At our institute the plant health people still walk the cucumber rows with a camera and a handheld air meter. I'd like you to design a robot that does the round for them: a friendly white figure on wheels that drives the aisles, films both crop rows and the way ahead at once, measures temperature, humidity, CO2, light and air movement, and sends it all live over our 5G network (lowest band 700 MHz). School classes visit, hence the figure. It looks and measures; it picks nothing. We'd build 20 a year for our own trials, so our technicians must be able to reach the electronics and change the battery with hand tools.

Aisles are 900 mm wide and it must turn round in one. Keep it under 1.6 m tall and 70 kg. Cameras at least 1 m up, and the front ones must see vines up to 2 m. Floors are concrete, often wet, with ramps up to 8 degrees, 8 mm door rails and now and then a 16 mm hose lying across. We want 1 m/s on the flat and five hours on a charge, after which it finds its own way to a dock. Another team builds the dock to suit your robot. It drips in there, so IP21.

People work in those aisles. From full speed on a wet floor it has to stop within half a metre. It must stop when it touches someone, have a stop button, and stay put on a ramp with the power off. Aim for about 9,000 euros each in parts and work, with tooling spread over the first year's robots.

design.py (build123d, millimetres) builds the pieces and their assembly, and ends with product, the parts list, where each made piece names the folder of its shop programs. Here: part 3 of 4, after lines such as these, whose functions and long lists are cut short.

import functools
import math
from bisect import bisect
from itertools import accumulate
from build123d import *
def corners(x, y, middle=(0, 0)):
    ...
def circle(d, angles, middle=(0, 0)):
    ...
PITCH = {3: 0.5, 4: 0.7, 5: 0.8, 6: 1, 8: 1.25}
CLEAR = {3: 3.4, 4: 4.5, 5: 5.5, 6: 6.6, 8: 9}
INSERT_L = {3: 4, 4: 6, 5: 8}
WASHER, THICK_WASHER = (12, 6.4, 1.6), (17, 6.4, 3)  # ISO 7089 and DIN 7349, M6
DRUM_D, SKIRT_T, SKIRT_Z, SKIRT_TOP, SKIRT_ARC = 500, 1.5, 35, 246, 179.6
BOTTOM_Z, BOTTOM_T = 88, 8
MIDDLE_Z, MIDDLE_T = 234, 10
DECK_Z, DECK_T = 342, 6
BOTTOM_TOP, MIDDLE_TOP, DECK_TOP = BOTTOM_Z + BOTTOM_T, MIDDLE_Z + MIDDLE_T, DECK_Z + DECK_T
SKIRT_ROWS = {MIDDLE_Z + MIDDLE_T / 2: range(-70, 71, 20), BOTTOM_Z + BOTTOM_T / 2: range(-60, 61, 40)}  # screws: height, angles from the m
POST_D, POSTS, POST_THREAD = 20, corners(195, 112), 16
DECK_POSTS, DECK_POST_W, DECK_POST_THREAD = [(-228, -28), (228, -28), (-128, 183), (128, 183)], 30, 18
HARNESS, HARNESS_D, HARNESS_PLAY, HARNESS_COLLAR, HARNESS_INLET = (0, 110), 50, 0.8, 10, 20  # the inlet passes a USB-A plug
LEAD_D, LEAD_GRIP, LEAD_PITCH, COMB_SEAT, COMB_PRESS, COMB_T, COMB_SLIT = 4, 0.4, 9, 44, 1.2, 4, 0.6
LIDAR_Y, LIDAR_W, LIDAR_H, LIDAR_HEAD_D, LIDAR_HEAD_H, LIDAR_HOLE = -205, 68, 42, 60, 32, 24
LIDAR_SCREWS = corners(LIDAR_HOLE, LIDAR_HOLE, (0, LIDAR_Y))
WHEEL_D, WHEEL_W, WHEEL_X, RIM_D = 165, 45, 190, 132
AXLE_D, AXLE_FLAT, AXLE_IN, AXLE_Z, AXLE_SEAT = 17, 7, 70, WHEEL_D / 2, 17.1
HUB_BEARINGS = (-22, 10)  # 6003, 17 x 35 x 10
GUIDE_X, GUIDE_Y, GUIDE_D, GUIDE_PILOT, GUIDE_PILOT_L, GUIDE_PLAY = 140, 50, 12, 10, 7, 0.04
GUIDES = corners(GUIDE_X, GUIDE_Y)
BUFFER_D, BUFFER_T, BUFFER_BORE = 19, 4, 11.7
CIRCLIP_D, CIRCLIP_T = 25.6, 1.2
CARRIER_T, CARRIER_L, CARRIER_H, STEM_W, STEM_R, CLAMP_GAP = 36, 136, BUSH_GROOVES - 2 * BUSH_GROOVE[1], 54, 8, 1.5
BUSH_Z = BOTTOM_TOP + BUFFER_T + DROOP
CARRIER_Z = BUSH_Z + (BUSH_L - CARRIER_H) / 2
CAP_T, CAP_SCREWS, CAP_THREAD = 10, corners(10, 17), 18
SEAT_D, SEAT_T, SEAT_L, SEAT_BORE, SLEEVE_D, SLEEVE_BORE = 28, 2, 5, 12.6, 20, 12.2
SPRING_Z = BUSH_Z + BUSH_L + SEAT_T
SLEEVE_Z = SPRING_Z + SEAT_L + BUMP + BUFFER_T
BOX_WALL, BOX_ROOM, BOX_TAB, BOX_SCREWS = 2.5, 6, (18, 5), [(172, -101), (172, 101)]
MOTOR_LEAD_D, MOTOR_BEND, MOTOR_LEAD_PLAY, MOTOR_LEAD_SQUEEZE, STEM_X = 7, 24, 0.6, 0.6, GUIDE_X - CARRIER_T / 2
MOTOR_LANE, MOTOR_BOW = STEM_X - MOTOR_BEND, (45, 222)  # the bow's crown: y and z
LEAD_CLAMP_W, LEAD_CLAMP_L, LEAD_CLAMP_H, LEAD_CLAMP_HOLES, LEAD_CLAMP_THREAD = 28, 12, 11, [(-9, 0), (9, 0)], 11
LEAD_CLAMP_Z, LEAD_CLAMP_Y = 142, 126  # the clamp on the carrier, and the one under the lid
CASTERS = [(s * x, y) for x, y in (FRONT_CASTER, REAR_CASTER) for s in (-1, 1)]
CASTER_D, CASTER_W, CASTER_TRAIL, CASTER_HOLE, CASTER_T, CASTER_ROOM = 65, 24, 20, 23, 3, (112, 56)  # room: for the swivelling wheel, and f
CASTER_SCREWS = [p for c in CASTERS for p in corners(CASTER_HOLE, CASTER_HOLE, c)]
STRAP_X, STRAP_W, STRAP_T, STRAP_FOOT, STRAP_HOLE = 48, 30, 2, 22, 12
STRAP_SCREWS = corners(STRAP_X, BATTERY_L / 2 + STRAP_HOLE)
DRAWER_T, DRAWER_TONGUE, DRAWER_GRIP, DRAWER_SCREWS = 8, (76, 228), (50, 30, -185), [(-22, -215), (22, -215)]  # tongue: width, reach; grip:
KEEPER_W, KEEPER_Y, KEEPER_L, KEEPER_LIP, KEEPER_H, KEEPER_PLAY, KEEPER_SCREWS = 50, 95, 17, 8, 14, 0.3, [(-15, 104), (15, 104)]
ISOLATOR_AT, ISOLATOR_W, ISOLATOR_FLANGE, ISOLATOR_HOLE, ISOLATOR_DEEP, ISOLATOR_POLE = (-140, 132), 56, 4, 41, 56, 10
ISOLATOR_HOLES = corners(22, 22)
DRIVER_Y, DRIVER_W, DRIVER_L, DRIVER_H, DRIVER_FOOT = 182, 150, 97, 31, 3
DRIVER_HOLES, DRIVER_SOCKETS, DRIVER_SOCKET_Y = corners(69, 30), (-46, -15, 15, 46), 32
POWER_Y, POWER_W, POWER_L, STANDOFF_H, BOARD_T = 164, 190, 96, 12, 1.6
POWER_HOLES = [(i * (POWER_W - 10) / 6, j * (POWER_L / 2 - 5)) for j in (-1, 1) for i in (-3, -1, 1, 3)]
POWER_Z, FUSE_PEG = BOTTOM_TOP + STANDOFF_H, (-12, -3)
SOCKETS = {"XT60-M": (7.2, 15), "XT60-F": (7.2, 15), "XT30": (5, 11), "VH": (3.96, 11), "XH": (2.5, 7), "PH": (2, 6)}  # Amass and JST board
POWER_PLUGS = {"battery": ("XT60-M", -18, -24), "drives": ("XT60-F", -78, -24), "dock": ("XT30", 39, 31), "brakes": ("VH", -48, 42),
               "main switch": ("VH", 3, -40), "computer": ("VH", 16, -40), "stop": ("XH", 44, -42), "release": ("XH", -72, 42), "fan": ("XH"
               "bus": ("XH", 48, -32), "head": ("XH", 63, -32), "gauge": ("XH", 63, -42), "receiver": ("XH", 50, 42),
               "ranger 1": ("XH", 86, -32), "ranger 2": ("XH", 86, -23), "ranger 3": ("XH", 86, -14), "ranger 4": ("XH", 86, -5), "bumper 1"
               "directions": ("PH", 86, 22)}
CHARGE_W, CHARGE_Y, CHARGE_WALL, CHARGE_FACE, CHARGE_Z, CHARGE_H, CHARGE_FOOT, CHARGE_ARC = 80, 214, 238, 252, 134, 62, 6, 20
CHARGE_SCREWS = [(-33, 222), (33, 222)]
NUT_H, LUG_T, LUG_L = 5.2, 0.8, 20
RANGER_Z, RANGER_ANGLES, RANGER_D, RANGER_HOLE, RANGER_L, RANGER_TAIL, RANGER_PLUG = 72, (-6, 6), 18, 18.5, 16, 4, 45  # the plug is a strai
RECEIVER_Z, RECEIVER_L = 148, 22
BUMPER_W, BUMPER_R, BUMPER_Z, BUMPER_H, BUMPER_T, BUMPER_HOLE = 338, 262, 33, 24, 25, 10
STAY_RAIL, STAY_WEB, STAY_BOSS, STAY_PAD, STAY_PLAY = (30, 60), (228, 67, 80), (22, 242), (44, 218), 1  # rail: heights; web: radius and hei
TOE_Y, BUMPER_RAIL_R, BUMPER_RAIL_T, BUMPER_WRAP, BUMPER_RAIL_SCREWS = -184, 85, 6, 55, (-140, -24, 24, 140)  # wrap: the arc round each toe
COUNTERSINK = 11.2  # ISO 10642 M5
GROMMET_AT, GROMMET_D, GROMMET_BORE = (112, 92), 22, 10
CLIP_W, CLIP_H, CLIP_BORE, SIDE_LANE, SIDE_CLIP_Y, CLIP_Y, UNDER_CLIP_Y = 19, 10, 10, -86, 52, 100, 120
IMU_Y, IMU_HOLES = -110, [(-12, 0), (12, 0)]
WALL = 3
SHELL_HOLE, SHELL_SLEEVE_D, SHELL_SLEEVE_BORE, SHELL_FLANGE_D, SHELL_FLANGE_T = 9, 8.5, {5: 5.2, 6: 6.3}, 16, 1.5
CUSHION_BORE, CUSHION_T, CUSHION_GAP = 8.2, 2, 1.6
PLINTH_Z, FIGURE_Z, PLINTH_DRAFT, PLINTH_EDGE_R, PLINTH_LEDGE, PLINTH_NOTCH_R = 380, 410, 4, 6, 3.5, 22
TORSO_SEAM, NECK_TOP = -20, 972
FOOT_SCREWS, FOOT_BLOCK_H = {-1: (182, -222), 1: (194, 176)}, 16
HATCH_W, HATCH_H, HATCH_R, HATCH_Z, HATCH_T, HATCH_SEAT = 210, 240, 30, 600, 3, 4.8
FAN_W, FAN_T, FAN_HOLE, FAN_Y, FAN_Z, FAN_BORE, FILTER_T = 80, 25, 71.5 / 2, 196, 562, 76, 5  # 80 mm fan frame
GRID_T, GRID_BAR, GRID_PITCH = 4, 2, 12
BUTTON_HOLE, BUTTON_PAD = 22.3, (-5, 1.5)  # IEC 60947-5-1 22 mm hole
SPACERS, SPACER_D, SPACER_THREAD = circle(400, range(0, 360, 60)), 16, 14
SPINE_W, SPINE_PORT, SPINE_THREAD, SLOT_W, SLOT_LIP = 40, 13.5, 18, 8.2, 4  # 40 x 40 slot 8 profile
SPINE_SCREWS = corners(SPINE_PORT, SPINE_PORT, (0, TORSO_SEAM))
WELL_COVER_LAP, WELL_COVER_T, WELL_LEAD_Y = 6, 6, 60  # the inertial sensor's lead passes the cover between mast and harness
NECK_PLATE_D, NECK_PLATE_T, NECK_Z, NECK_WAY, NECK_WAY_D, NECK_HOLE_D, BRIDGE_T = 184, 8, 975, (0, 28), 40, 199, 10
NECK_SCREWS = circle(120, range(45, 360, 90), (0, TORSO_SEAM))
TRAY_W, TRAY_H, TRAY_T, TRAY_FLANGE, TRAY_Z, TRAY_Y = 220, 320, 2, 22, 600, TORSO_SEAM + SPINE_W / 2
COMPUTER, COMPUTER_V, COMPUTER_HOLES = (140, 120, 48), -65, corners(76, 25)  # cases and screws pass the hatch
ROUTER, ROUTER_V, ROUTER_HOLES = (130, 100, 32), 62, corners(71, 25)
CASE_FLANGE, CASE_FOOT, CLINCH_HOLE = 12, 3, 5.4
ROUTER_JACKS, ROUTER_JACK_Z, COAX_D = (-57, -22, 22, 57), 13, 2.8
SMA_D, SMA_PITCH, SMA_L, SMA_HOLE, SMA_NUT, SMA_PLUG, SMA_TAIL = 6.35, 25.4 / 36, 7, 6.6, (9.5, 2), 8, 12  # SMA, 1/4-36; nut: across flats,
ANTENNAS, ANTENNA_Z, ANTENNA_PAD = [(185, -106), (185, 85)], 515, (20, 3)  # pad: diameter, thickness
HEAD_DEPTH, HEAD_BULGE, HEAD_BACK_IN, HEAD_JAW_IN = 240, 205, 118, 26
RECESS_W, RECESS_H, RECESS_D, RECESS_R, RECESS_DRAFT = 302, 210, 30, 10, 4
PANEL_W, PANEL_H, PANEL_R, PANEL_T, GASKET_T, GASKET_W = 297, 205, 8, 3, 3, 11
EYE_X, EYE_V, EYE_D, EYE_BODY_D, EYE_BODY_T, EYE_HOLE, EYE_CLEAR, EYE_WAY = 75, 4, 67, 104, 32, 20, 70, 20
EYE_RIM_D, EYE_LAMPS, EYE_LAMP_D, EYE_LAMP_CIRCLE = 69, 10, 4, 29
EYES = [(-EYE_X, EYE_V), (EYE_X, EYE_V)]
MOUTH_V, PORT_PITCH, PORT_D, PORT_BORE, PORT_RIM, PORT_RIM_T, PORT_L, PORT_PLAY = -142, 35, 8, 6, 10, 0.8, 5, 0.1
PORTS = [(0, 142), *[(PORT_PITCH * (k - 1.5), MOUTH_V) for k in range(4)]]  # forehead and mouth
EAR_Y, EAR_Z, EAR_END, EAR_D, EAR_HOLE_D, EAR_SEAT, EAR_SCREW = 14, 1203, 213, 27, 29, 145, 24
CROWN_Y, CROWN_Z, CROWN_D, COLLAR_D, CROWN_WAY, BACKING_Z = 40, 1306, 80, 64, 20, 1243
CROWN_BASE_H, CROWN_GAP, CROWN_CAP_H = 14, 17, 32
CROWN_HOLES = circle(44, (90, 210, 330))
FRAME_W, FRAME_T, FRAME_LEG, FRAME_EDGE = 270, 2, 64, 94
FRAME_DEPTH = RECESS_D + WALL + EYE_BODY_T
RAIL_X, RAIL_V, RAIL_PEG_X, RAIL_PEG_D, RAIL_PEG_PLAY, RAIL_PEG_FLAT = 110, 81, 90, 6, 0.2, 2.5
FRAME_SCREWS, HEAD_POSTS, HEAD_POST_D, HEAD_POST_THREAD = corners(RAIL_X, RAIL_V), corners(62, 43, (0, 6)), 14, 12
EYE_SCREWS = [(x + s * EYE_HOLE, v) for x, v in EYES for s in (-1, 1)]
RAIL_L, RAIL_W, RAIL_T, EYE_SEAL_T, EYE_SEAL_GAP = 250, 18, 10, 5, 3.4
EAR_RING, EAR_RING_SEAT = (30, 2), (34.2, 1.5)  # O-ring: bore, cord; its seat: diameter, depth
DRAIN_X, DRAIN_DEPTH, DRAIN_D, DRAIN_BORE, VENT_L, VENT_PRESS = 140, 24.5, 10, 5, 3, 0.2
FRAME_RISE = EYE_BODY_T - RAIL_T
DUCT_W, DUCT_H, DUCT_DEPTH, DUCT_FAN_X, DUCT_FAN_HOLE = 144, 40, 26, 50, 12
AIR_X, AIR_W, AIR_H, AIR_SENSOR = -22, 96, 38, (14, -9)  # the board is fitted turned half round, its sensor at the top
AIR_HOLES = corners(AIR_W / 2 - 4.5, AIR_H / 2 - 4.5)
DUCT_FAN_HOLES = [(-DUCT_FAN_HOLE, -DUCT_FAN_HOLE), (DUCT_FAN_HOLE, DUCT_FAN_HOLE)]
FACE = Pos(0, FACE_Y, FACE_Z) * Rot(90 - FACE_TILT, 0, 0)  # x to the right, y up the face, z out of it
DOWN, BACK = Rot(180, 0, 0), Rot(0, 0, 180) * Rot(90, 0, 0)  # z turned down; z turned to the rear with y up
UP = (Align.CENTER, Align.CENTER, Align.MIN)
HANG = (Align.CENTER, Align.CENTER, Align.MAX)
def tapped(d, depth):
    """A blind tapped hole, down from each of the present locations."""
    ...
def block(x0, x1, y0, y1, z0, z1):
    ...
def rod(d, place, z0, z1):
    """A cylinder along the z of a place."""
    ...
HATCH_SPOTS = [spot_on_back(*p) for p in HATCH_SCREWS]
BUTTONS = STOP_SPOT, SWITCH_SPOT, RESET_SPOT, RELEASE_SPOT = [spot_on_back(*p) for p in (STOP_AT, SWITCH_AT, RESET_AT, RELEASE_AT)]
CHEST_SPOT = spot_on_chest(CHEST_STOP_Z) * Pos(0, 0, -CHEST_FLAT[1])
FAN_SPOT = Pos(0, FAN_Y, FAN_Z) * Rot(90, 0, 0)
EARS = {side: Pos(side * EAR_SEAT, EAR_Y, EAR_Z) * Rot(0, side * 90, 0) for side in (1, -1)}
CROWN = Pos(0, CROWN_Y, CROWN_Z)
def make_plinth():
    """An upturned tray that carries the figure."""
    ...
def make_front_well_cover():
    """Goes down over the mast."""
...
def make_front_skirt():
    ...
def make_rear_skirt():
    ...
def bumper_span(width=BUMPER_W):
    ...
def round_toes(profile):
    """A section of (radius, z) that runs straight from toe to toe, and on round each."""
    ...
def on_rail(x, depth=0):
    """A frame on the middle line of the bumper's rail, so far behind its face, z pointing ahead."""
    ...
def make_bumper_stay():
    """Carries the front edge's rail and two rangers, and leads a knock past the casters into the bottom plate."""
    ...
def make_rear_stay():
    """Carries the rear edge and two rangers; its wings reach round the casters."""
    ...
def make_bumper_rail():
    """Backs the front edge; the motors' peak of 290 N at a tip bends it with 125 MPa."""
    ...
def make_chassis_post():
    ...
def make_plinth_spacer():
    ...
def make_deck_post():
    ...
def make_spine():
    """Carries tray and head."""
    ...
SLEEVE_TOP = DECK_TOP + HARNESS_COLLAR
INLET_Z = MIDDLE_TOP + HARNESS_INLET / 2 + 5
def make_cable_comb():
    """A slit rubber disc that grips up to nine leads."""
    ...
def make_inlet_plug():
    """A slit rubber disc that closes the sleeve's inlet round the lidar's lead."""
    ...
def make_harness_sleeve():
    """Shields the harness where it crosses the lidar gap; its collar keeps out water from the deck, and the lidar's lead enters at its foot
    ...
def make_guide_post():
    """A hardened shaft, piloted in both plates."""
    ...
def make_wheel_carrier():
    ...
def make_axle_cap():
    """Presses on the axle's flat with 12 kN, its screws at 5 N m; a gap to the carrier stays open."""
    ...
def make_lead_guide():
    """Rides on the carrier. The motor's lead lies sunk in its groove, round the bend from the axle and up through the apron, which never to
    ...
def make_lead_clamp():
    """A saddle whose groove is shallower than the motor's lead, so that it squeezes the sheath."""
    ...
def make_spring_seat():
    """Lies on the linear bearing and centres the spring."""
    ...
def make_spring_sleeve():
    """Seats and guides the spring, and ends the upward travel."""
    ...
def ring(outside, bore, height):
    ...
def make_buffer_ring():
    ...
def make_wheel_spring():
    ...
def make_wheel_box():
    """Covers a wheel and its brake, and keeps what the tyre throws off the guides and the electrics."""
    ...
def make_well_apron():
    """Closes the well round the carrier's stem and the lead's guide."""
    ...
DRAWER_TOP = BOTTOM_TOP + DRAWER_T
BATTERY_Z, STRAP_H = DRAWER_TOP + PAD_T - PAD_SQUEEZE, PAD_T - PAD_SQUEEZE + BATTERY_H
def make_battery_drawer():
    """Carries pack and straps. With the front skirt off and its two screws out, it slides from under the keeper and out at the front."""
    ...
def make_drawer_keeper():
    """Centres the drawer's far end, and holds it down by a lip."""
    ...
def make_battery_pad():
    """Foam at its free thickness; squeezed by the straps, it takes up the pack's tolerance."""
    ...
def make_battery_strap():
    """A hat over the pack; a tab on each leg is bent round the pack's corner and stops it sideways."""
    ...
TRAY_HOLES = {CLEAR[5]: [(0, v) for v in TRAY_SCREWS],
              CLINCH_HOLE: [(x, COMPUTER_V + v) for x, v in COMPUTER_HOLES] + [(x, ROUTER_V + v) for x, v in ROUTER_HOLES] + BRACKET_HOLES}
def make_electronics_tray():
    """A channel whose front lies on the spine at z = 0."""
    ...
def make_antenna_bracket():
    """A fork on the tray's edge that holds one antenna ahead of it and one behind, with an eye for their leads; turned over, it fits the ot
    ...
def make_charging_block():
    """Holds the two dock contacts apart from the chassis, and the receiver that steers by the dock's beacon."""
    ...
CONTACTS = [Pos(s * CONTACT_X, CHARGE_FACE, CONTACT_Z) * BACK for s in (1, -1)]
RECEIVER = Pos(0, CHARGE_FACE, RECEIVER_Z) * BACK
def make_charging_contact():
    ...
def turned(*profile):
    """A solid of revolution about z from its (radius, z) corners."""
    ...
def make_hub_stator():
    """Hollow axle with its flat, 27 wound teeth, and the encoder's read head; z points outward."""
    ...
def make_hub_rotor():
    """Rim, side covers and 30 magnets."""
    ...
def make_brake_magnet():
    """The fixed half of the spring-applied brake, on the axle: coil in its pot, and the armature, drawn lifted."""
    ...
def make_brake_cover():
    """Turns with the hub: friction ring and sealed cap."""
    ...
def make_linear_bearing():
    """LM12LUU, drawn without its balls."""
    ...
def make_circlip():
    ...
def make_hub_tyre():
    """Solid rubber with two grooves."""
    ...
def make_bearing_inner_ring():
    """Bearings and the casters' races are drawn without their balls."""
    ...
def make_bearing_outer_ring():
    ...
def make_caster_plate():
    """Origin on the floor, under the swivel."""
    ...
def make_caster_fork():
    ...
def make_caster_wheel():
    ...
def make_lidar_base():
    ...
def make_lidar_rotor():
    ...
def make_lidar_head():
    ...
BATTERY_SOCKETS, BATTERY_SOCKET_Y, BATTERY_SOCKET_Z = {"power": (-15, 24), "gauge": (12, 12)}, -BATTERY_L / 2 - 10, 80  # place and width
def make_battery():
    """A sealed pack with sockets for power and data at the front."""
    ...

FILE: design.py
def make_isolator():
    """A rotary battery switch whose flange bears on z = 0."""
    with BuildPart() as switch:
        with BuildSketch():
            RectangleRounded(ISOLATOR_W, ISOLATOR_W, 6)
        extrude(amount=ISOLATOR_FLANGE)
        Cylinder(17, 12, align=UP)
        Box(36, 9, 26, align=UP)
        Cylinder((ISOLATOR_HOLE - 1) / 2, ISOLATOR_DEEP - 12, align=HANG)
        with Locations((0, ISOLATOR_POLE), (0, -ISOLATOR_POLE)):
            Cylinder(5, ISOLATOR_DEEP, align=HANG)
        through({CLEAR[4]: ISOLATOR_HOLES})
    return switch.part


def make_motor_driver():
    """Two servo channels on one finned case with a row of plugs beside the fins."""
    with BuildPart() as driver:
        Box(DRIVER_W, DRIVER_L, DRIVER_FOOT, align=UP)
        Box(DRIVER_W - 26, DRIVER_L, DRIVER_H - 6, align=UP)
        with Locations((0, -18, DRIVER_H - 6)):
            with GridLocations(10, 0, 12, 1):
                Box(2.5, 56, 6, align=UP)
        with Locations(*[(x, DRIVER_SOCKET_Y, DRIVER_H - 6) for x in DRIVER_SOCKETS]):
            Box(26, 12, 10, align=UP)
        through({CLEAR[4]: DRIVER_HOLES})
    return driver.part


USB_SOCKET, IMU_SOCKET = (12, 8, 6), Pos(0, 18, 9) * BACK


def make_inertial_sensor():
    with BuildPart() as unit:
        Box(38, 36, 16, align=UP)
        with Locations(IMU_SOCKET):
            Box(*USB_SOCKET, align=UP)
        with Locations(*[Pos(p) * DOWN for p in IMU_HOLES]):
            tapped(4, 8)
    return unit.part


def barrel(length):
    """An M18 sensor with an M12 socket; its rim bears on z = 0."""
    return turned((0, 1.5), (7, 1.5), (7.5, 2.5), (11, 2.5), (12, 1.5), (12, 0), (RANGER_D / 2, 0), (RANGER_D / 2, -length), (6, -length), (6, -length - RANGER_TAIL), (0, -length - RANGER_TAIL))


def make_ranger():
    return barrel(RANGER_L)


def make_dock_receiver():
    return barrel(RECEIVER_L)


def edge_profile(radius):
    """A hollow rubber safety edge on a face of that radius, drawn solid."""
    with BuildSketch() as profile:
        add(band(radius, radius + BUMPER_T, BUMPER_Z, BUMPER_Z + BUMPER_H))
        fillet(profile.vertices().group_by(Axis.X)[-1], 10)
    return profile.sketch


def make_bumper():
    return round_toes(edge_profile(BUMPER_RAIL_R))


def make_rear_bumper():
    with BuildPart() as edge:
        add(arc_of(edge_profile(BUMPER_R), 90))
        add(bumper_span(), mode=Mode.INTERSECT)
    return edge.part


def finned_case(size, holes, sockets):
    """A fanless case with a mounting flange on each side, fins on one half of its lid and sockets on the other."""
    width, length, height = size
    with BuildPart() as case:
        with BuildSketch():
            RectangleRounded(width, length, 5)
        extrude(amount=height - 6)
        with Locations((0, -length / 5, height - 6)):
            with GridLocations(9, 0, width // 9 - 1, 1):
                Box(2.5, length / 2, 6, align=UP)
        with Locations(*[(x, length / 4, height - 6) for x in sockets]):
            Box(*USB_SOCKET, align=UP)
        Box(width + 2 * CASE_FLANGE, 2 * holes[-1][1] + 20, CASE_FOOT, align=UP)
        through({CLEAR[4]: holes})
    return case.part


COMPUTER_SOCKETS = [13.5 * (4.5 - k) for k in range(10)]
ROUTER_SOCKETS = (COMPUTER_SOCKETS[1], COMPUTER_SOCKETS[5])


def make_computer():
    return finned_case(COMPUTER, COMPUTER_HOLES, COMPUTER_SOCKETS)


def make_router():
    with BuildPart() as router:
        add(finned_case(ROUTER, ROUTER_HOLES, ROUTER_SOCKETS))
        with Locations(*[Pos(x, ROUTER[1] / 2, ROUTER_JACK_Z) * Rot(-90, 0, 0) for x in ROUTER_JACKS]):
            Cylinder(SMA_D / 2, SMA_L, align=UP)
    return router.part


def make_antenna():
    return turned((SMA_D / 2, 0), (5, 0), (5, 24), (3.5, 100), (0, 102), (0, SMA_L + 0.5), (SMA_D / 2, SMA_L + 0.5))


SMA_SEAT = ANTENNA_PAD[1] + SMA_NUT[1]


def make_antenna_socket():
    """The bulkhead end of a coaxial lead; its hexagon bears on z = 0."""
    with BuildPart() as socket:
        with BuildSketch():
            RegularPolygon(SMA_NUT[0] / 2, 6, major_radius=False)
        extrude(amount=-SMA_NUT[1])
        Cylinder(SMA_D / 2, SMA_SEAT + SMA_L, align=UP)
        Cylinder(COAX_D / 2 + 1, SMA_TAIL, align=HANG)
    return socket.part


def make_antenna_plug():
    """The router's end of a coaxial lead."""
    with BuildPart() as plug:
        add(make_nut(SMA_D, SMA_PLUG, SMA_L))
        with Locations((0, 0, SMA_L)):
            Cylinder(SMA_PLUG / 2 - 0.2, 1, align=UP)
            Cylinder(COAX_D / 2 + 1, SMA_TAIL, align=UP)
    return plug.part


def fan(width, thickness, holes, hole):
    """Frame and impeller are drawn as one."""
    with BuildPart() as frame:
        with BuildSketch():
            RectangleRounded(width, width, width / 16)
            Circle(width * 0.46, mode=Mode.SUBTRACT)
            with Locations(*corners(holes, holes)):
                Circle(hole / 2, mode=Mode.SUBTRACT)
        extrude(amount=thickness)
        Cylinder(width / 5, thickness - 1, align=UP)
        with Locations((0, 0, thickness - 2)):
            Box(width - 2, width / 20, 2, align=UP)
        with Locations((0, 0, thickness * 0.4)):
            with PolarLocations(width * 0.3, 7):
                Box(width * 0.26, thickness * 0.55, 0.8, rotation=(45, 0, 0))
    return frame.part


def make_cooling_fan():
    return fan(FAN_W, FAN_T, FAN_HOLE, CLEAR[4])


def make_mouth_fan():
    return fan(30, 7, DUCT_FAN_HOLE, CLEAR[3])


def make_stop_button():
    return turned((0, 28), (12, 27), (20, 22), (20, 17), (9, 15), (9, 8), (14.5, 8), (14.5, 0), (11, 0), (11, -16), (9.5, -16), (9.5, -42), (0, -42))


def make_push_button():
    return turned((0, 4), (8, 4), (8, 2.5), (12, 2.5), (13, 0), (11, 0), (11, -16), (9.5, -16), (9.5, -34), (0, -34))


EYE_FRONT = EYE_BODY_T - EYE_SEAL_GAP


def make_eye_camera():
    """The white body of a fisheye camera, of which a rim shows round the dome; its back is z = 0."""
    with BuildPart() as camera:
        add(turned((0, 0), (30, 0), (30, 6.5), (EYE_BODY_D / 2 - 3, 6.5), (EYE_BODY_D / 2, 10), (EYE_BODY_D / 2, EYE_FRONT - 2.5), (EYE_BODY_D / 2 - 2, EYE_FRONT), (0, EYE_FRONT)))
        with Locations((0, 0, EYE_FRONT)):
            add(ring(EYE_RIM_D, EYE_D, EYE_SEAL_GAP + WALL + GASKET_T + PANEL_T + 0.5))
        Box(*USB_SOCKET, align=HANG)
        with Locations(*[Pos(s * EYE_HOLE, 0) * DOWN for s in (1, -1)]):
            tapped(4, 8)
    return camera.part


def make_eye_dome():
    """The black front of the camera: a rim, a low dome, and the lens in its ring of infrared lamps."""
    r, rim = EYE_D / 2, EYE_BODY_T + WALL + GASKET_T + PANEL_T + 1.5
    with BuildPart() as dome:
        with BuildSketch(Plane.XZ):
            with BuildLine():
                Polyline((0, rim + 13), (0, EYE_FRONT), (r, EYE_FRONT), (r, rim - 0.8), (r - 0.8, rim), (r - 3, rim), (r - 3, rim - 1))
                RadiusArc((r - 3, rim - 1), (20, rim + 6.5), -40)
                Polyline((20, rim + 6.5), (19.5, rim + 5.8), (9, rim + 8.5), (9, rim + 11), (6, rim + 11))
                RadiusArc((6, rim + 11), (0, rim + 13), -10)
            make_face()
        revolve(axis=Axis.Z)
        with Locations((0, 0, rim + 6)):
            with PolarLocations(EYE_LAMP_CIRCLE / 2, EYE_LAMPS):
                Cylinder(EYE_LAMP_D / 2, 4, align=UP, mode=Mode.SUBTRACT)
    return dome.part


def make_ear_camera():
    """A 38 mm camera with a lens barrel; its flange bears on z = 0."""
    end, r = EAR_END - EAR_SEAT, EAR_D / 2
    with BuildPart() as camera:
        add(turned((0, 0), (r - 1.5, 0), (r - 1.5, end - 25), (r - 0.3, end - 25), (r - 0.3, end - 9), (r - 2, end - 9), (r - 2, end - 7), (r + 0.5, end - 7), (r + 0.5, end - 1), (r - 0.5, end),
                   (r - 2.5, end), (r - 5, end - 3), (0, end - 2)))
        with Locations((0, 0, end - 17)):
            with PolarLocations(r - 0.3, 20):
                Box(1, 1.2, 13, mode=Mode.SUBTRACT)
        Box(38, 38, 20, align=HANG)
        with Locations((0, 0, -20)):
            Box(*USB_SOCKET, align=HANG)
        with BuildSketch():
            SlotOverall(2 * EAR_SCREW + 10, 16, rotation=90)
        extrude(amount=-3)
        through({CLEAR[3]: [(0, EAR_SCREW), (0, -EAR_SCREW)]})
    return camera.part


CROWN_TOP, STUD_L = CROWN_BASE_H + CROWN_GAP + CROWN_CAP_H, 10


def make_wind_sensor():
    """Ultrasonic anemometer with CO2 cell: base, four posts and cap."""
    with BuildPart() as sensor:
        Cylinder(CROWN_D / 2, CROWN_BASE_H, align=UP)
        with Locations((0, 0, CROWN_BASE_H + CROWN_GAP)):
            Cylinder(CROWN_D / 2, CROWN_CAP_H, align=UP)
        fillet(sensor.edges().group_by(Axis.Z)[-1], 6)
        chamfer(sensor.edges().group_by(Axis.Z)[0], 3)
        with Locations((0, 0, CROWN_BASE_H)):
            with PolarLocations(35, 4, 39):
                Cylinder(1.4, CROWN_GAP, align=UP)
        with Locations(*[Pos(p) * DOWN for p in CROWN_HOLES]):
            tapped(4, 9)
        Cylinder(7, 10, align=HANG)  # M12 socket
        with Locations((0, 0, CROWN_TOP)):
            tapped(6, STUD_L + 2)
    return sensor.part


def make_light_sensor():
    """A quantum sensor on its levelling disc, with a cable gland beside it."""
    with BuildPart() as sensor:
        add(turned((0, 0), (13, 0), (13, 6), (36, 6), (38, 7), (38, 11), (12, 11), (12, 33), (11, 34), (5, 34), (5, 33), (0, 33)))
        Cylinder(6 / 2, STUD_L, align=HANG)
        with Locations((19, -6, 11)):
            add(turned((0, 0), (6, 0), (6, 3), (4, 3), (4, 6), (5.5, 6), (5.5, 9), (3, 11), (0, 11)))
        with Locations((0, 0, 11)):
            with PolarLocations(29, 3, 20):
                Cylinder(2.5, 3, align=UP)
    return sensor.part


# ---------------------------------------------------------------- standard parts
HEADS = {"ISO4762": {3: (5.5, 3, 2.5), 4: (7, 4, 3), 5: (8.5, 5, 4), 6: (10, 6, 5), 8: (13, 8, 6)},  # across, high, key
         "ISO7380": {3: (5.7, 1.65, 2), 4: (7.6, 2.2, 2.5), 5: (9.5, 2.75, 3), 6: (10.5, 3.3, 4)},
         "ISO10642": {5: (COUNTERSINK, 3.1, 3)}}

@functools.cache
def make_screw(name):
    standard, size = name.split(" M")
    d, length = map(int, size.split("x"))
    across, high, key = HEADS[standard][d]
    r = across / 2
    head = {"ISO4762": [(d / 2, 0), (r, 0), (r, 0.9 * high), (0.9 * r, high)],
            "ISO7380": [(d / 2, 0), (r, 0), (r, 0.15 * high), (0.9 * r, 0.4 * high), (0.45 * r + 0.3, high)],
            "ISO10642": [(d / 2, -high), (r, 0)]}[standard]
    top = head[-1][1]
    with BuildPart() as screw:
        add(turned((0, -length), (d / 2 - 0.5, -length), (d / 2, 0.5 - length), *head, (0, top)))
        with BuildSketch(Plane.XY.offset(top)):
            RegularPolygon(key / 2, 6, major_radius=False)
        extrude(amount=-0.55 * high, mode=Mode.SUBTRACT)
    return screw.part


def make_nut(d, flats, high):
    with BuildPart() as nut:
        with BuildSketch():
            RegularPolygon(flats / 2, 6, major_radius=False)
            Circle(d / 2, mode=Mode.SUBTRACT)
        extrude(amount=high)
    return nut.part


@functools.cache
def make_insert(d):
    return turned((d / 2, 0), (d / 2 + 0.5, 0), (d / 2 + 0.5, -INSERT_L[d]), (d / 2, -INSERT_L[d]))


def make_clinch_nut():
    return turned((2, -0.9), (CLINCH_HOLE / 2, -0.9), (CLINCH_HOLE / 2, 0), (3.95, 0), (3.95, 2), (2, 2))


def make_standoff():
    with BuildPart() as standoff:
        with BuildSketch():
            RegularPolygon(5.5 / 2, 6, major_radius=False)
        extrude(amount=STANDOFF_H)
        Cylinder(1.5, 6, align=HANG)
        with Locations((0, 0, STANDOFF_H)):
            Hole(1.5, 7)
    return standoff.part


def make_grommet():
    """It is split, and goes round the leads once their plugs have passed the hole."""
    bore, neck = GROMMET_BORE / 2, GROMMET_D / 2
    return turned((bore, -1.5), (neck + 1.5, -1.5), (neck + 1.5, 0), (neck, 0), (neck, BOTTOM_T), (neck + 1.5, BOTTOM_T), (neck + 1.5, BOTTOM_T + 1.5), (bore, BOTTOM_T + 1.5))


def make_o_ring(bore, cord):
    with BuildPart() as seal:
        Torus((bore + cord) / 2, cord / 2)
    return seal.part


def make_vent_plug():
    with BuildPart() as plug:
        Cylinder((PORT_BORE + VENT_PRESS) / 2, VENT_L, align=UP)
    return plug.part


def make_ring_terminal():
    with BuildPart() as lug:
        with BuildSketch():
            Circle(6)
            Rectangle(5, LUG_L, align=(Align.CENTER, Align.MIN))
            Circle(6.4 / 2, mode=Mode.SUBTRACT)
        extrude(amount=LUG_T)
        add(rod(4.6, Pos(0, 0, 2.4) * Rot(-90, 0, 0), LUG_L - 8, LUG_L))
    return lug.part


def make_cable_clip():
    """An adhesive foot at z = 0, and a ring that opens, along y."""
    eye = Pos(0, 0, CLIP_H) * Rot(90, 0, 0)
    with BuildPart() as clip:
        Box(CLIP_W, CLIP_W, 2, align=UP)
        Box(5, 8, CLIP_H, align=UP)
        add(rod(CLIP_BORE + 3, eye, -4, 4))
        add(rod(CLIP_BORE, eye, -5, 5), mode=Mode.SUBTRACT)
        add(block(-1, 1, -5, 5, CLIP_H, 2 * CLIP_H), mode=Mode.SUBTRACT)
    return clip.part


def make_slot_nut():
    """Bears under the slot's lips at z = 0."""
    with BuildPart() as nut:
        Box(13.5, 20, 4.5, align=HANG)
        Box(SLOT_W - 0.4, 20, 2, align=UP)
        Hole(5 / 2)
    return nut.part


# ---------------------------------------------------------------- where the copies stand
def level(points, z, turn=Rot(0, 0, 0)):
    return [Pos(x, y, z) * turn for x, y in points]


def within(frame, places):
    return [frame * place for place in places]


HUBS = [half * Pos(WHEEL_X, 0, AXLE_Z) * Rot(0, 90, 0) for half in HALVES]
CARRIERS = [half * Pos(GUIDE_X, 0) for half in HALVES]
GUIDE_SPOTS = [carrier * Pos(0, y) for carrier in CARRIERS for y in (-GUIDE_Y, GUIDE_Y)]
BEARINGS = [hub * Pos(0, 0, z) for hub in HUBS for z in HUB_BEARINGS]
CAP_Z = AXLE_Z - AXLE_FLAT - CAP_T
RANGERS = [half * on_drum(a, RANGER_Z) for half in HALVES for a in RANGER_ANGLES]
SENSOR_NUTS = [*(r * Pos(0, 0, STAY_BOSS[1] - DRUM_D / 2 - 0.38) * DOWN for r in RANGERS), RECEIVER * Pos(0, 0, CHARGE_WALL - 2 - CHARGE_FACE) * DOWN]
STAY_HOLES = level(STAY_SCREWS, STAY_WEB[1], DOWN)
DRIVER = Pos(0, DRIVER_Y, MIDDLE_Z) * Rot(0, 180, 0)  # hung under the lid
ISOLATOR = Pos(*ISOLATOR_AT, MIDDLE_TOP)
STUDS = [contact * Pos(0, 0, CHARGE_WALL - 2 - CHARGE_FACE) * Rot(0, 180, 0) for contact in CONTACTS]
CLIPS = [*level([(SIDE_LANE, s * SIDE_CLIP_Y) for s in (1, -1)], BOTTOM_TOP), *level([(0, s * UNDER_CLIP_Y) for s in (1, 0, -1)], BOTTOM_Z, DOWN)]
CARRIER_CLAMPS = [half * Pos(MOTOR_LANE + MOTOR_LEAD_D / 2, 0, LEAD_CLAMP_Z) * Rot(0, -90, 0) * Rot(0, 0, 90) for half in HALVES]
LID_CLAMPS = level([(s * MOTOR_LANE, LEAD_CLAMP_Y) for s in (1, -1)], MIDDLE_Z, DOWN)
TRAY = Pos(0, TRAY_Y, TRAY_Z) * BACK
FRAME = FACE * Pos(0, 0, -FRAME_DEPTH - FRAME_T)
DUCT = FACE * Pos(0, MOUTH_V, -DUCT_DEPTH)
AIR_BOARD = DUCT * Pos(AIR_X, 0, -BOARD_T) * Rot(0, 0, 180)
FEET_AT = [(s * x, y) for x, y in FOOT_SCREWS.values() for s in (1, -1)]
PLINTH_SLEEVES = level(SPACERS, FIGURE_Z + CUSHION_GAP)
FOOT_SLEEVES = level(FEET_AT, FIGURE_Z - WALL - CUSHION_GAP, DOWN)
HEAD_SLEEVES = within(FACE, level(HEAD_POSTS, -HEAD_DEPTH - CUSHION_GAP, DOWN))
ANTENNA_PLUGS = [TRAY * Pos(x, ROUTER_V + ROUTER[1] / 2, TRAY_T + ROUTER_JACK_Z) * Rot(-90, 0, 0) for x in ROUTER_JACKS]
ANTENNA_SOCKETS = level([(s * x, y) for s in (1, -1) for x, y in ANTENNAS], ANTENNA_Z - ANTENNA_PAD[1] / 2)
EAR_HOLES = [ear * Pos(0, s * EAR_SCREW) * DOWN for ear in EARS.values() for s in (1, -1)]
DUCT_HOLES = within(DUCT * Pos(AIR_X, 0), level(AIR_HOLES, 0, DOWN)) + within(DUCT * Pos(DUCT_FAN_X, 0), level(DUCT_FAN_HOLES, 0, DOWN))
RAIL_HOLES = within(FRAME, level(FRAME_SCREWS, FRAME_RISE + FRAME_T, DOWN))

# Screws by their job: standard, and where their heads bear. Those that bear on printed nylon get a fifth of the usual torque; those on sleeves 3 N m, and 1.5 in the feet's inserts.
# Medium threadlocker goes only into the metal threads of the bare chassis and the spine. It cracks ABS, so plinth, figure and head get none.
SCREWS = {
    "Caster screw": ("ISO7380 M6x10", level(CASTER_SCREWS, BOTTOM_Z - CASTER_T, DOWN)),
    "Stay screw": ("ISO4762 M6x30", [hole * Pos(0, 0, WASHER[2]) for hole in STAY_HOLES]),
    "Bumper screw": ("ISO10642 M5x12", [on_rail(x) for x in BUMPER_RAIL_SCREWS]),
    "Lower post screw": ("ISO4762 M6x20", level(POSTS, BOTTOM_Z, DOWN)),
    "Upper post screw": ("ISO7380 M6x20", level(POSTS, MIDDLE_TOP)),
    "Guide screw": ("ISO7380 M6x16", level(GUIDES, MIDDLE_TOP + THICK_WASHER[2])),
    "Wheel box screw": ("ISO4762 M4x12", level(both_ends(BOX_SCREWS), BOTTOM_TOP + BOX_TAB[1])),
    "Keeper screw": ("ISO4762 M5x20", level(KEEPER_SCREWS, BOTTOM_TOP + KEEPER_H)),
    "Drawer screw": ("ISO4762 M6x16", level(DRAWER_SCREWS, DRAWER_TOP)),
    "Isolator screw": ("ISO4762 M4x12", within(ISOLATOR, level(ISOLATOR_HOLES, ISOLATOR_FLANGE))),
    "Axle screw": ("ISO4762 M8x25", [p for carrier in CARRIERS for p in within(carrier, level(CAP_SCREWS, CAP_Z, DOWN))]),
    "Lead guide screw": ("ISO4762 M4x40", [p for clamp in CARRIER_CLAMPS for p in within(clamp, level(LEAD_CLAMP_HOLES, LEAD_CLAMP_H))]),
    "Lead clamp screw": ("ISO4762 M4x20", [p for clamp in LID_CLAMPS for p in within(clamp, level(LEAD_CLAMP_HOLES, LEAD_CLAMP_H))]),
    "Strap screw": ("ISO4762 M5x8", level(STRAP_SCREWS, DRAWER_TOP + STRAP_T)),
    "Driver screw": ("ISO4762 M4x12", within(DRIVER, level(DRIVER_HOLES, DRIVER_FOOT))),
    "Power board screw": ("ISO4762 M3x6", within(Pos(0, POWER_Y), level(POWER_HOLES, POWER_Z + BOARD_T))),
    "Charging block screw": ("ISO4762 M4x12", level(CHARGE_SCREWS, BOTTOM_TOP + CHARGE_FOOT)),
    "Lidar screw": ("ISO4762 M3x16", level(LIDAR_SCREWS, MIDDLE_Z, DOWN)),
    "Lower deck screw": ("ISO4762 M8x25", level(DECK_POSTS, MIDDLE_Z, DOWN)),
    "Upper deck screw": ("ISO4762 M8x20", level(DECK_POSTS, DECK_TOP)),
    "Skirt screw": ("ISO7380 M4x8", [half * on_drum(a, z) for half in HALVES for z, row in SKIRT_ROWS.items() for a in row]),
    "Lower spine screw": ("ISO4762 M6x20", level(SPINE_SCREWS, DECK_Z, DOWN)),
    "Upper spine screw": ("ISO4762 M6x20", level(SPINE_SCREWS, NECK_Z)),
    "Spacer screw": ("ISO7380 M6x16", level(SPACERS, DECK_Z, DOWN)),
    "Plinth screw": ("ISO7380 M6x16", [sleeve * Pos(0, 0, SHELL_FLANGE_T) for sleeve in PLINTH_SLEEVES]),
    "Inertial sensor screw": ("ISO7380 M4x12", level(IMU_SCREWS, DECK_Z, DOWN)),
    "Tray screw": ("ISO4762 M5x12", within(TRAY, level(TRAY_HOLES[CLEAR[5]], TRAY_T))),
    "Case screw": ("ISO4762 M4x8", within(TRAY, level(TRAY_HOLES[CLINCH_HOLE], TRAY_T + CASE_FOOT))),
    "Foot screw": ("ISO7380 M5x16", [sleeve * Pos(0, 0, SHELL_FLANGE_T) for sleeve in FOOT_SLEEVES]),
    "Hatch screw": ("ISO7380 M4x10", [spot * Pos(0, 0, 0.5) for spot in HATCH_SPOTS]),
    "Fan screw": ("ISO4762 M4x35", within(FAN_SPOT, level(corners(FAN_HOLE, FAN_HOLE), GRID_T + FAN_T))),
    "Neck screw": ("ISO4762 M6x20", level(NECK_SCREWS, NECK_Z + BRIDGE_T + WASHER[2])),
    "Crown screw": ("ISO4762 M4x70", within(CROWN, level(CROWN_HOLES, BACKING_Z - CROWN_Z, DOWN))),
    "Ear screw": ("ISO4762 M3x8", [hole * Pos(0, 0, 3) for hole in EAR_HOLES]),
    "Frame screw": ("ISO7380 M4x8", [hole * Pos(0, 0, FRAME_T) for hole in RAIL_HOLES]),
    "Eye screw": ("ISO7380 M4x8", within(FRAME, level(EYE_SCREWS, 0, DOWN))),
    "Head post screw": ("ISO7380 M5x12", within(FRAME, level(HEAD_POSTS, FRAME_T))),
    "Head screw": ("ISO7380 M5x16", [sleeve * Pos(0, 0, SHELL_FLANGE_T) for sleeve in HEAD_SLEEVES]),
    "Air board screw": ("ISO4762 M3x6", [hole * Pos(0, 0, BOARD_T) for hole in DUCT_HOLES[:4]]),
    "Mouth fan screw": ("ISO4762 M3x12", [hole * Pos(0, 0, 7) for hole in DUCT_HOLES[4:]]),
}
# Heat-set inserts: thread, and the pieces that hold them with their places
INSERTS = {
    "Bumper insert": (5, ["Bumper stay-1"] * 4, [on_rail(x, BUMPER_RAIL_T) for x in BUMPER_RAIL_SCREWS]),
    "Foot insert": (5, ["Left toe block-1", "Right toe block-1", "Left heel block-1", "Right heel block-1"], level(FEET_AT, FIGURE_Z, DOWN)),
    "Hatch insert": (4, ["Hatch frame-1"] * 4, [spot * Pos(0, 0, -HATCH_SEAT) for spot in HATCH_SPOTS]),
    "Fan insert": (4, ["Hatch-1"] * 4, within(FAN_SPOT, level(corners(FAN_HOLE, FAN_HOLE), 0))),
    "Ear insert": (3, ["Left ear mount-1"] * 2 + ["Right ear mount-1"] * 2, EAR_HOLES),
    "Rail insert": (4, ["Face rail-1"] * 2 + ["Face rail-2"] * 2, RAIL_HOLES),
    "Duct insert": (3, ["Mouth duct-1"] * 6, DUCT_HOLES),
}


def placed(piece, places):
    return [place * piece for place in places]


def screws(job):
    return placed(make_screw(SCREWS[job][0]), SCREWS[job][1])


def inserts(job):
    return placed(make_insert(INSERTS[job][0]), INSERTS[job][2])


if __name__ == "__main__":
    assembly = Compound(children=[
        Pos(0, 0, BOTTOM_Z) * make_bottom_plate(),  # Bottom plate-1
        Pos(0, 0, MIDDLE_Z) * make_middle_plate(),  # Middle plate-1
        Pos(0, 0, DECK_Z) * make_deck(),  # Deck-1
        *placed(make_chassis_post(), level(POSTS, BOTTOM_TOP)),  # Chassis post
        *placed(make_deck_post(), level(DECK_POSTS, MIDDLE_TOP)),  # Deck post
        Pos(*HARNESS, MIDDLE_TOP) * make_harness_sleeve(),  # Harness sleeve-1
        HALVES[0] * make_front_skirt(),  # Front skirt-1
        HALVES[1] * make_rear_skirt(),  # Rear skirt-1
        *placed(make_guide_post(), [g * Pos(0, 0, BOTTOM_TOP) for g in GUIDE_SPOTS]),  # Guide post
        *placed(make_buffer_ring(), [g * Pos(0, 0, z) for z in (BOTTOM_TOP, SLEEVE_Z - BUFFER_T) for g in GUIDE_SPOTS]),  # Buffer ring
        *placed(make_wheel_carrier(), CARRIERS),  # Wheel carrier
        *placed(make_axle_cap(), [c * Pos(0, 0, CAP_Z) for c in CARRIERS]),  # Axle cap
        *placed(make_lead_guide(), HALVES),  # Lead guide
        *placed(make_lead_clamp(), CARRIER_CLAMPS + LID_CLAMPS),  # Lead clamp
        *placed(make_linear_bearing(), [g * Pos(0, 0, BUSH_Z) for g in GUIDE_SPOTS]),  # Linear bearing
        *placed(make_circlip(), [g * Pos(0, 0, z) for z in (CARRIER_Z + CARRIER_H, CARRIER_Z - CIRCLIP_T) for g in GUIDE_SPOTS]),  # Circlip
        *placed(make_spring_seat(), [g * Pos(0, 0, SPRING_Z) * DOWN for g in GUIDE_SPOTS]),  # Spring seat
        *placed(make_wheel_spring(), [g * Pos(0, 0, SPRING_Z) for g in GUIDE_SPOTS]),  # Wheel spring
        *placed(make_spring_sleeve(), [g * Pos(0, 0, MIDDLE_Z - SEAT_T) for g in GUIDE_SPOTS]),  # Spring sleeve
        *placed(make_hub_stator(), HUBS),  # Hub stator
        *placed(make_hub_rotor(), HUBS),  # Hub rotor
        *placed(make_brake_magnet(), HUBS),  # Brake magnet
        *placed(make_brake_cover(), HUBS),  # Brake cover
        *placed(make_hub_tyre(), HUBS),  # Tyre
        *placed(make_wheel_box(), HALVES),  # Wheel box
        *placed(make_well_apron(), within(Pos(0, 0, BOTTOM_TOP), HALVES)),  # Well apron
        *placed(make_bearing_inner_ring(), BEARINGS),  # Bearing inner ring
        *placed(make_bearing_outer_ring(), BEARINGS),  # Bearing outer ring
        *placed(make_caster_plate(), level(CASTERS, 0)),  # Caster plate
        *placed(make_caster_fork(), level(CASTERS, 0)),  # Caster fork
        *placed(make_caster_wheel(), within(Pos(0, CASTER_TRAIL), level(CASTERS, CASTER_D / 2, Rot(0, 90, 0)))),  # Caster wheel
        Pos(0, 0, BOTTOM_TOP) * make_drawer_keeper(),  # Drawer keeper-1
        Pos(0, 0, BOTTOM_TOP) * make_battery_drawer(),  # Battery drawer-1
        Pos(0, 0, DRAWER_TOP) * make_battery_pad(),  # Battery pad-1
        Pos(0, 0, BATTERY_Z) * make_battery(),  # Battery-1
        *placed(make_battery_strap(), [half * Pos(STRAP_X, 0, DRAWER_TOP) for half in HALVES]),  # Battery strap
        ISOLATOR * make_isolator(),  # Isolator-1
        DRIVER * make_motor_driver(),  # Motor driver-1
        *placed(make_standoff(), level(BOTTOM_TAPS[3], BOTTOM_TOP)),  # Standoff
        Pos(0, POWER_Y, POWER_Z) * make_power_board(),  # Power board-1
        Pos(0, 0, 0) * make_charging_block(),  # Charging block-1
        *placed(make_charging_contact(), CONTACTS),  # Charging contact
        *placed(make_nut(6, 10, NUT_H), [stud * Pos(0, 0, z) for z in (0, NUT_H + LUG_T) for stud in STUDS]),  # Contact nut
        *placed(make_ring_terminal(), [stud * Pos(0, 0, NUT_H) for stud in STUDS]),  # Ring terminal
        *placed(make_cable_clip(), CLIPS),  # Cable clip
        *placed(make_cable_comb(), [Pos(*HARNESS, SLEEVE_TOP - COMB_T), Pos(*NECK_WAY, NECK_Z), Pos(*HARNESS, FIGURE_Z + WELL_COVER_T - COMB_T)]),  # Cable comb
        Pos(HARNESS[0], HARNESS[1] - HARNESS_D / 2 + 2, INLET_Z) * Rot(90, 0, 0) * make_inlet_plug(),  # Inlet plug-1
        HALVES[0] * make_bumper_stay(),  # Bumper stay-1
        HALVES[0] * make_bumper_rail(),  # Bumper rail-1
        HALVES[1] * make_rear_stay(),  # Rear stay-1
        *placed(make_ranger(), RANGERS),  # Ranger
        RECEIVER * make_dock_receiver(),  # Dock receiver-1
        *placed(make_nut(RANGER_D, 24, 4), SENSOR_NUTS),  # Sensor nut
        HALVES[0] * make_bumper(),  # Bumper-1
        HALVES[1] * make_rear_bumper(),  # Rear bumper-1
        Pos(*GROMMET_AT, BOTTOM_Z) * make_grommet(),  # Grommet-1
        Pos(0, LIDAR_Y, MIDDLE_TOP) * make_lidar_base(),  # Lidar base-1
        Pos(0, LIDAR_Y, MIDDLE_TOP + LIDAR_H + 0.1) * make_lidar_rotor(),  # Lidar rotor-1
        Pos(0, LIDAR_Y, MIDDLE_TOP + LIDAR_H + 0.1) * make_lidar_head(),  # Lidar head-1
        Pos(0, IMU_Y, DECK_TOP) * make_inertial_sensor(),  # Inertial sensor-1
        Pos(0, TORSO_SEAM, DECK_TOP) * make_spine(),  # Spine-1
        *placed(make_plinth_spacer(), level(SPACERS, DECK_TOP)),  # Plinth spacer
        Pos(0, 0, 0) * make_plinth(),  # Plinth-1
        Pos(0, 0, FIGURE_Z) * make_front_well_cover(),  # Front well cover-1
        Pos(0, 0, FIGURE_Z) * make_rear_well_cover(),  # Rear well cover-1
        *placed(make_plinth_sleeve(), PLINTH_SLEEVES),  # Plinth sleeve
        *placed(make_shell_sleeve(), FOOT_SLEEVES + HEAD_SLEEVES),  # Shell sleeve
        *placed(make_cushion_ring(), [sleeve * DOWN for sleeve in PLINTH_SLEEVES + FOOT_SLEEVES + HEAD_SLEEVES]),  # Cushion ring
        *placed(ring(*WASHER), level(NECK_SCREWS, NECK_Z + BRIDGE_T) + STAY_HOLES),  # Washer
        *placed(ring(*THICK_WASHER), level(GUIDES, MIDDLE_TOP)),  # Guide washer
        *placed(make_slot_nut(), within(TRAY, level(TRAY_HOLES[CLEAR[5]], -SLOT_LIP))),  # Slot nut
        TRAY * make_electronics_tray(),  # Electronics tray-1
        *placed(make_clinch_nut(), within(TRAY, level(TRAY_HOLES[CLINCH_HOLE], 0, DOWN))),  # Clinch nut
        TRAY * Pos(0, COMPUTER_V, TRAY_T) * make_computer(),  # Computer-1
        TRAY * Pos(0, ROUTER_V, TRAY_T) * make_router(),  # Router-1
        *placed(make_antenna_bracket(), [Pos(0, 0, ANTENNA_Z) * Rot(0, turn, 0) for turn in (0, 180)]),  # Antenna bracket
        *placed(make_antenna_plug(), ANTENNA_PLUGS),  # Antenna plug
        *placed(make_antenna_socket(), ANTENNA_SOCKETS),  # Antenna socket
        *placed(make_nut(SMA_D, *SMA_NUT), [spot * Pos(0, 0, ANTENNA_PAD[1]) for spot in ANTENNA_SOCKETS]),  # Antenna nut
        *placed(make_antenna(), [spot * Pos(0, 0, SMA_SEAT) for spot in ANTENNA_SOCKETS]),  # Antenna
        Pos(0, 0, NECK_Z - NECK_PLATE_T) * make_neck_plate(),  # Neck plate-1
        Pos(0, 0, 0) * make_torso_front(),  # Torso front-1
        Pos(0, 0, 0) * make_torso_back(),  # Torso back-1
        Pos(0, 0, 0) * make_left_arm(),  # Left arm-1
        Pos(0, 0, 0) * make_right_arm(),  # Right arm-1
        Pos(0, 0, 0) * make_left_shoulder_pad(),  # Left shoulder pad-1
        Pos(0, 0, 0) * make_right_shoulder_pad(),  # Right shoulder pad-1
        Pos(0, 0, 0) * make_left_seam_strip(),  # Left seam strip-1
        Pos(0, 0, 0) * make_right_seam_strip(),  # Right seam strip-1
        Pos(0, 0, 0) * make_left_toe_block(),  # Left toe block-1
        Pos(0, 0, 0) * make_right_toe_block(),  # Right toe block-1
        Pos(0, 0, 0) * make_left_heel_block(),  # Left heel block-1
        Pos(0, 0, 0) * make_right_heel_block(),  # Right heel block-1
        Pos(0, 0, 0) * make_hatch_frame(),  # Hatch frame-1
        Pos(0, 0, 0) * make_hatch_seal(),  # Hatch seal-1
        Pos(0, 0, 0) * make_hatch(),  # Hatch-1
        FAN_SPOT * DOWN * make_air_filter(),  # Air filter-1
        FAN_SPOT * make_filter_grid(),  # Filter grid-1
        FAN_SPOT * Pos(0, 0, GRID_T) * make_cooling_fan(),  # Cooling fan-1
        *placed(make_stop_button(), [STOP_SPOT * Pos(0, 0, BUTTON_PAD[1]), CHEST_SPOT]),  # Stop button
        SWITCH_SPOT * Pos(0, 0, BUTTON_PAD[1]) * make_push_button(),  # Main switch-1
        RESET_SPOT * Pos(0, 0, BUTTON_PAD[1]) * make_push_button(),  # Reset button-1
        RELEASE_SPOT * Pos(0, 0, BUTTON_PAD[1]) * make_push_button(),  # Release button-1
        *placed(make_nut(22, 27, 4), [*(b * Pos(0, 0, BUTTON_PAD[0]) * DOWN for b in BUTTONS), CHEST_SPOT * Pos(0, 0, -WALL) * DOWN]),  # Button nut
        FACE * make_head_back(),  # Head back-1
        Pos(0, 0, 0) * make_neck_bridge(),  # Neck bridge-1
        Pos(0, 0, 0) * make_neck_collar(),  # Neck collar-1
        FACE * make_left_head_lip(),  # Left head lip-1
        FACE * make_right_head_lip(),  # Right head lip-1
        FACE * make_head_seal(),  # Head seal-1
        FACE * make_left_ear_disc(),  # Left ear disc-1
        FACE * make_right_ear_disc(),  # Right ear disc-1
        Pos(0, 0, 0) * make_left_ear_mount(),  # Left ear mount-1
        Pos(0, 0, 0) * make_right_ear_mount(),  # Right ear mount-1
        *placed(make_o_ring(*EAR_RING), [ear * Pos(0, 0, EAR_RING_SEAT[1] / 2) for ear in EARS.values()]),  # Ear O-ring
        *placed(make_ear_camera(), EARS.values()),  # Ear camera
        Pos(0, 0, 0) * make_crown_collar(),  # Crown collar-1
        Pos(0, 0, 0) * make_crown_backing(),  # Crown backing-1
        CROWN * make_wind_sensor(),  # Wind sensor-1
        CROWN * Pos(0, 0, CROWN_TOP) * make_light_sensor(),  # Light sensor-1
        FACE * make_head_front(),  # Head front-1
        *placed(make_port_eyelet(), within(FACE, level(PORTS, 0))),  # Port eyelet
        FACE * Pos(*PORTS[0], -PORT_L) * make_vent_plug(),  # Vent plug-1

        FACE * make_left_face_drain(),  # Left face drain-1
        FACE * make_right_face_drain(),  # Right face drain-1
        FACE * Pos(0, 0, -RECESS_D) * make_face_gasket(),  # Face gasket-1
        FACE * Pos(0, 0, GASKET_T - RECESS_D) * make_face_panel(),  # Face panel-1
        FRAME * make_head_frame(),  # Head frame-1
        *placed(make_face_rail(), within(FRAME, level([(0, -RAIL_V), (0, RAIL_V)], FRAME_RISE + FRAME_T))),  # Face rail
        *placed(make_eye_seal(), within(FRAME, level(EYES, FRAME_T + EYE_FRONT))),  # Eye seal
        *placed(make_head_post(), within(FRAME, level(HEAD_POSTS, -HEAD_POST_L))),  # Head post
        *placed(make_eye_camera(), within(FRAME, level(EYES, FRAME_T))),  # Eye camera
        *placed(make_eye_dome(), within(FRAME, level(EYES, FRAME_T))),  # Eye dome
        DUCT * make_mouth_duct(),  # Mouth duct-1
        AIR_BOARD * make_air_board(),  # Air board-1
        DUCT * Pos(DUCT_FAN_X, 0) * DOWN * make_mouth_fan(),  # Mouth fan-1
        *inserts("Bumper insert"),  # Bumper insert
        *inserts("Foot insert"),  # Foot insert
        *inserts("Hatch insert"),  # Hatch insert
        *inserts("Fan insert"),  # Fan insert
        *inserts("Ear insert"),  # Ear insert
        *inserts("Rail insert"),  # Rail insert
        *inserts("Duct insert"),  # Duct insert
        *screws("Caster screw"),  # Caster screw
        *screws("Stay screw"),  # Stay screw
        *screws("Bumper screw"),  # Bumper screw
        *screws("Lower post screw"),  # Lower post screw
        *screws("Upper post screw"),  # Upper post screw
        *screws("Guide screw"),  # Guide screw
        *screws("Wheel box screw"),  # Wheel box screw
        *screws("Keeper screw"),  # Keeper screw
        *screws("Drawer screw"),  # Drawer screw
        *screws("Isolator screw"),  # Isolator screw
        *screws("Axle screw"),  # Axle screw
        *screws("Lead guide screw"),  # Lead guide screw
        *screws("Lead clamp screw"),  # Lead clamp screw
        *screws("Strap screw"),  # Strap screw
        *screws("Driver screw"),  # Driver screw
        *screws("Power board screw"),  # Power board screw
        *screws("Charging block screw"),  # Charging block screw
        *screws("Lidar screw"),  # Lidar screw
        *screws("Lower deck screw"),  # Lower deck screw
        *screws("Upper deck screw"),  # Upper deck screw
        *screws("Skirt screw"),  # Skirt screw
        *screws("Lower spine screw"),  # Lower spine screw
        *screws("Upper spine screw"),  # Upper spine screw
        *screws("Spacer screw"),  # Spacer screw
        *screws("Plinth screw"),  # Plinth screw
        *screws("Inertial sensor screw"),  # Inertial sensor screw
        *screws("Tray screw"),  # Tray screw
        *screws("Case screw"),  # Case screw
        *screws("Foot screw"),  # Foot screw
        *screws("Hatch screw"),  # Hatch screw
        *screws("Fan screw"),  # Fan screw
        *screws("Neck screw"),  # Neck screw
        *screws("Crown screw"),  # Crown screw
        *screws("Ear screw"),  # Ear screw
        *screws("Frame screw"),  # Frame screw
        *screws("Eye screw"),  # Eye screw
        *screws("Head post screw"),  # Head post screw
        *screws("Head screw"),  # Head screw
        *screws("Air board screw"),  # Air board screw
        *screws("Mouth fan screw"),  # Mouth fan screw
    ])

    def copies(name, which):
        """Names of copies: the first so many, or those with the given numbers."""
        return [f"{name}-{k}" for k in (range(1, which + 1) if isinstance(which, int) else which)]

    def made(name, material, finish, **more):
        return {name: {"folder": name.lower().replace(" ", "_"), "material": material, "finish": finish, **more}}

    def handed(name, material, finish):
        return made("Left " + name, material, finish) | made("Right " + name, material, finish)

    def unit(name, finish, material, grams, **more):
        return {"bought": name, "finish": finish, "material": material, "grams": grams, **more}

    def thread(d, start, end, male=False, pitch=None):
        return {"male": male, "d": d, "pitch": pitch or PITCH[d], "from": list(start), "to": list(end)}

    def taps(d, points, depth):
        return [thread(d, (x, y, 0), (x, y, depth)) for x, y in points]

    def put(names, way, travel):
        return {"put": [names] if isinstance(names, str) else names, "from": [round(c, 6) for c in way], "travel": travel}

    def out_of(place):
        return tuple(Plane(place).z_dir)

    def one_by_one(name, places, numbers, travel, sign=1):
        """Steps that bring copies in along their own axes, those of one direction together."""
        ways = {}
        for k in numbers:
            ways.setdefault(tuple(round(sign * c, 6) for c in out_of(places[k - 1])), []).append(k)
        return [put(copies(name, ks), way, travel) for way, ks in ways.items()]

    def drive_in(job, numbers=None, clear=2):
        return one_by_one(job, SCREWS[job][1], numbers or range(1, len(SCREWS[job][1]) + 1), int(SCREWS[job][0].split("x")[1]) + clear)

    def melt_in(job, numbers=None):
        return one_by_one(job, INSERTS[job][2], numbers or range(1, len(INSERTS[job][2]) + 1), 10)

    def group(name, first, *steps):
        return {"group": name, "steps": [{"put": [first] if isinstance(first, str) else first}, *steps]}

    ABOVE, BELOW, AHEAD, BEHIND, OUT, IN = (0, 0, 1), (0, 0, -1), (0, -1, 0), (0, 1, 0), out_of(FACE), out_of(FACE * DOWN)
    WHITE, BLUE, RAW, ANODISED = "#f2f3f0 paint", "#1c6fb2 paint", "#d9d9d4 plastic", "aluminium"
    HUB = "brushless hub servo motor 6.5 inch 24 V 150 W IP65 with 1024-line encoder, spring-applied brake 6 N m 9 W, two 6003-2RS bearings and solid tyre"
    CASTER, LIDAR = "swivel caster 65 mm with sealed ball races, 60 kg", "2D scanning lidar USB 5 V 2.5 W with its own brushless motor"
    EYE, CROWN_UNIT = "fisheye dome camera 5 MP USB 5 V 1.5 W", "ultrasonic wind sensor with CO2 cell and light sensor, RS485, 12 V 0.6 W"
    SIDES = {"left": 1, "right": 2}

    SLEEVES = copies("Plinth sleeve", len(PLINTH_SLEEVES)) + copies("Shell sleeve", len(FOOT_SLEEVES + HEAD_SLEEVES))

    def sleeve_in(numbers, way):
        """Each sleeve gets its rubber ring first, and goes in with it."""
        return [step for k in numbers for step in (group(f"sleeve {k}", SLEEVES[k - 1], put(f"Cushion ring-{k}", [-c for c in way], 8)), put(f"@sleeve {k}", way, 10))]

    def hub_parts(k):
        return [f"Hub stator-{k}", f"Hub rotor-{k}", f"Brake magnet-{k}", f"Brake cover-{k}", f"Tyre-{k}", *copies("Bearing inner ring", (2 * k - 1, 2 * k)), *copies("Bearing outer ring", (2 * k - 1, 2 * k))]

    BEND = 3.4

    def course(d, corners):
        """Points and directions along a line of corners, each rounded to a radius of BEND diameters."""
        points = [Vector(corner.position if isinstance(corner, Location) else corner) for corner in corners]
        ways = [(b - a).normalized() for a, b in zip(points, points[1:])]
        stops = [(points[0], ways[0])]
        for point, a, b in zip(points[1:], ways, ways[1:]):
            back = BEND * d * math.tan(math.radians(a.get_angle(b)) / 2)
            stops += [(point - a * back, a), (point + b * back, b)]
        return [*stops, (points[-1], ways[-1])]

    def cable(d, finish, *corners, start=()):
        stops = [*start, *(("chassis", *stop) for stop in course(d, corners))]
        return {"d": d, "finish": finish, "through": [[body, [round(c, 2) for c in point], [round(c, 4) for c in way]] for body, point, way in stops]}

    def plug(name, z, pin=0):
        """Out of a socket of the power board, and up to a height; pin: -1 or 1 for one pole."""
        kind, x, y = POWER_PLUGS[name]
        pitch, high = SOCKETS[kind]
        return [(x + pin * pitch / 2, POWER_Y + y, height) for height in (POWER_Z + BOARD_T + high, z)]

    def riser(i, j, start=MIDDLE_Z - 17):
        """A place in the harness, up through sleeve, comb and plinth."""
        return [(HARNESS[0] + i * LEAD_PITCH, HARNESS[1] + j * LEAD_PITCH, z) for z in (start, FIGURE_Z + 20)]

    def neck(i, j, top):
        """A place in the neck's comb, downward."""
        return [(NECK_WAY[0] + i * LEAD_PITCH, NECK_WAY[1] + j * LEAD_PITCH, z) for z in (top, NECK_Z - 110)]

    def from_battery(name, pin, turn, ahead):
        """Out of a socket of the battery, and back along its side in the bundle of three."""
        x, z, (lane, low) = BATTERY_SOCKETS[name][0] + pin * 3.6, BATTERY_Z + BATTERY_SOCKET_Z, circle(5, [turn], (SIDE_LANE, BOTTOM_TOP + CLIP_H))[0]
        return [(x, BATTERY_SOCKET_Y, z), (x, -ahead, z), (lane, -ahead, z), (lane, -ahead, low), (lane, SIDE_CLIP_Y + 22, low)]

    def from_stay(name, end, place, *start):
        """From the front (-1) or rear (1) stay through the clips under the plate and the grommet, to a socket of the power board; place: one of six in the grommet."""
        x, z = circle(3.8, [120 * place + 90], (0, BOTTOM_Z - CLIP_H))[0]
        way, high = circle(6.4, [60 * place], GROMMET_AT)[0], 138 + 4 * place
        return cable(3, BLACK if "bumper" in name else GREY, *start, (x, end * (UNDER_CLIP_Y + 22), z), (x, GROMMET_AT[1] if end > 0 else 24, z), (*way, RANGER_Z), (*way, high), *plug(name, high)[::-1])

    def socket(frame, out):
        """Into a socket along its axis."""
        return [frame * Pos(0, 0, out), frame]
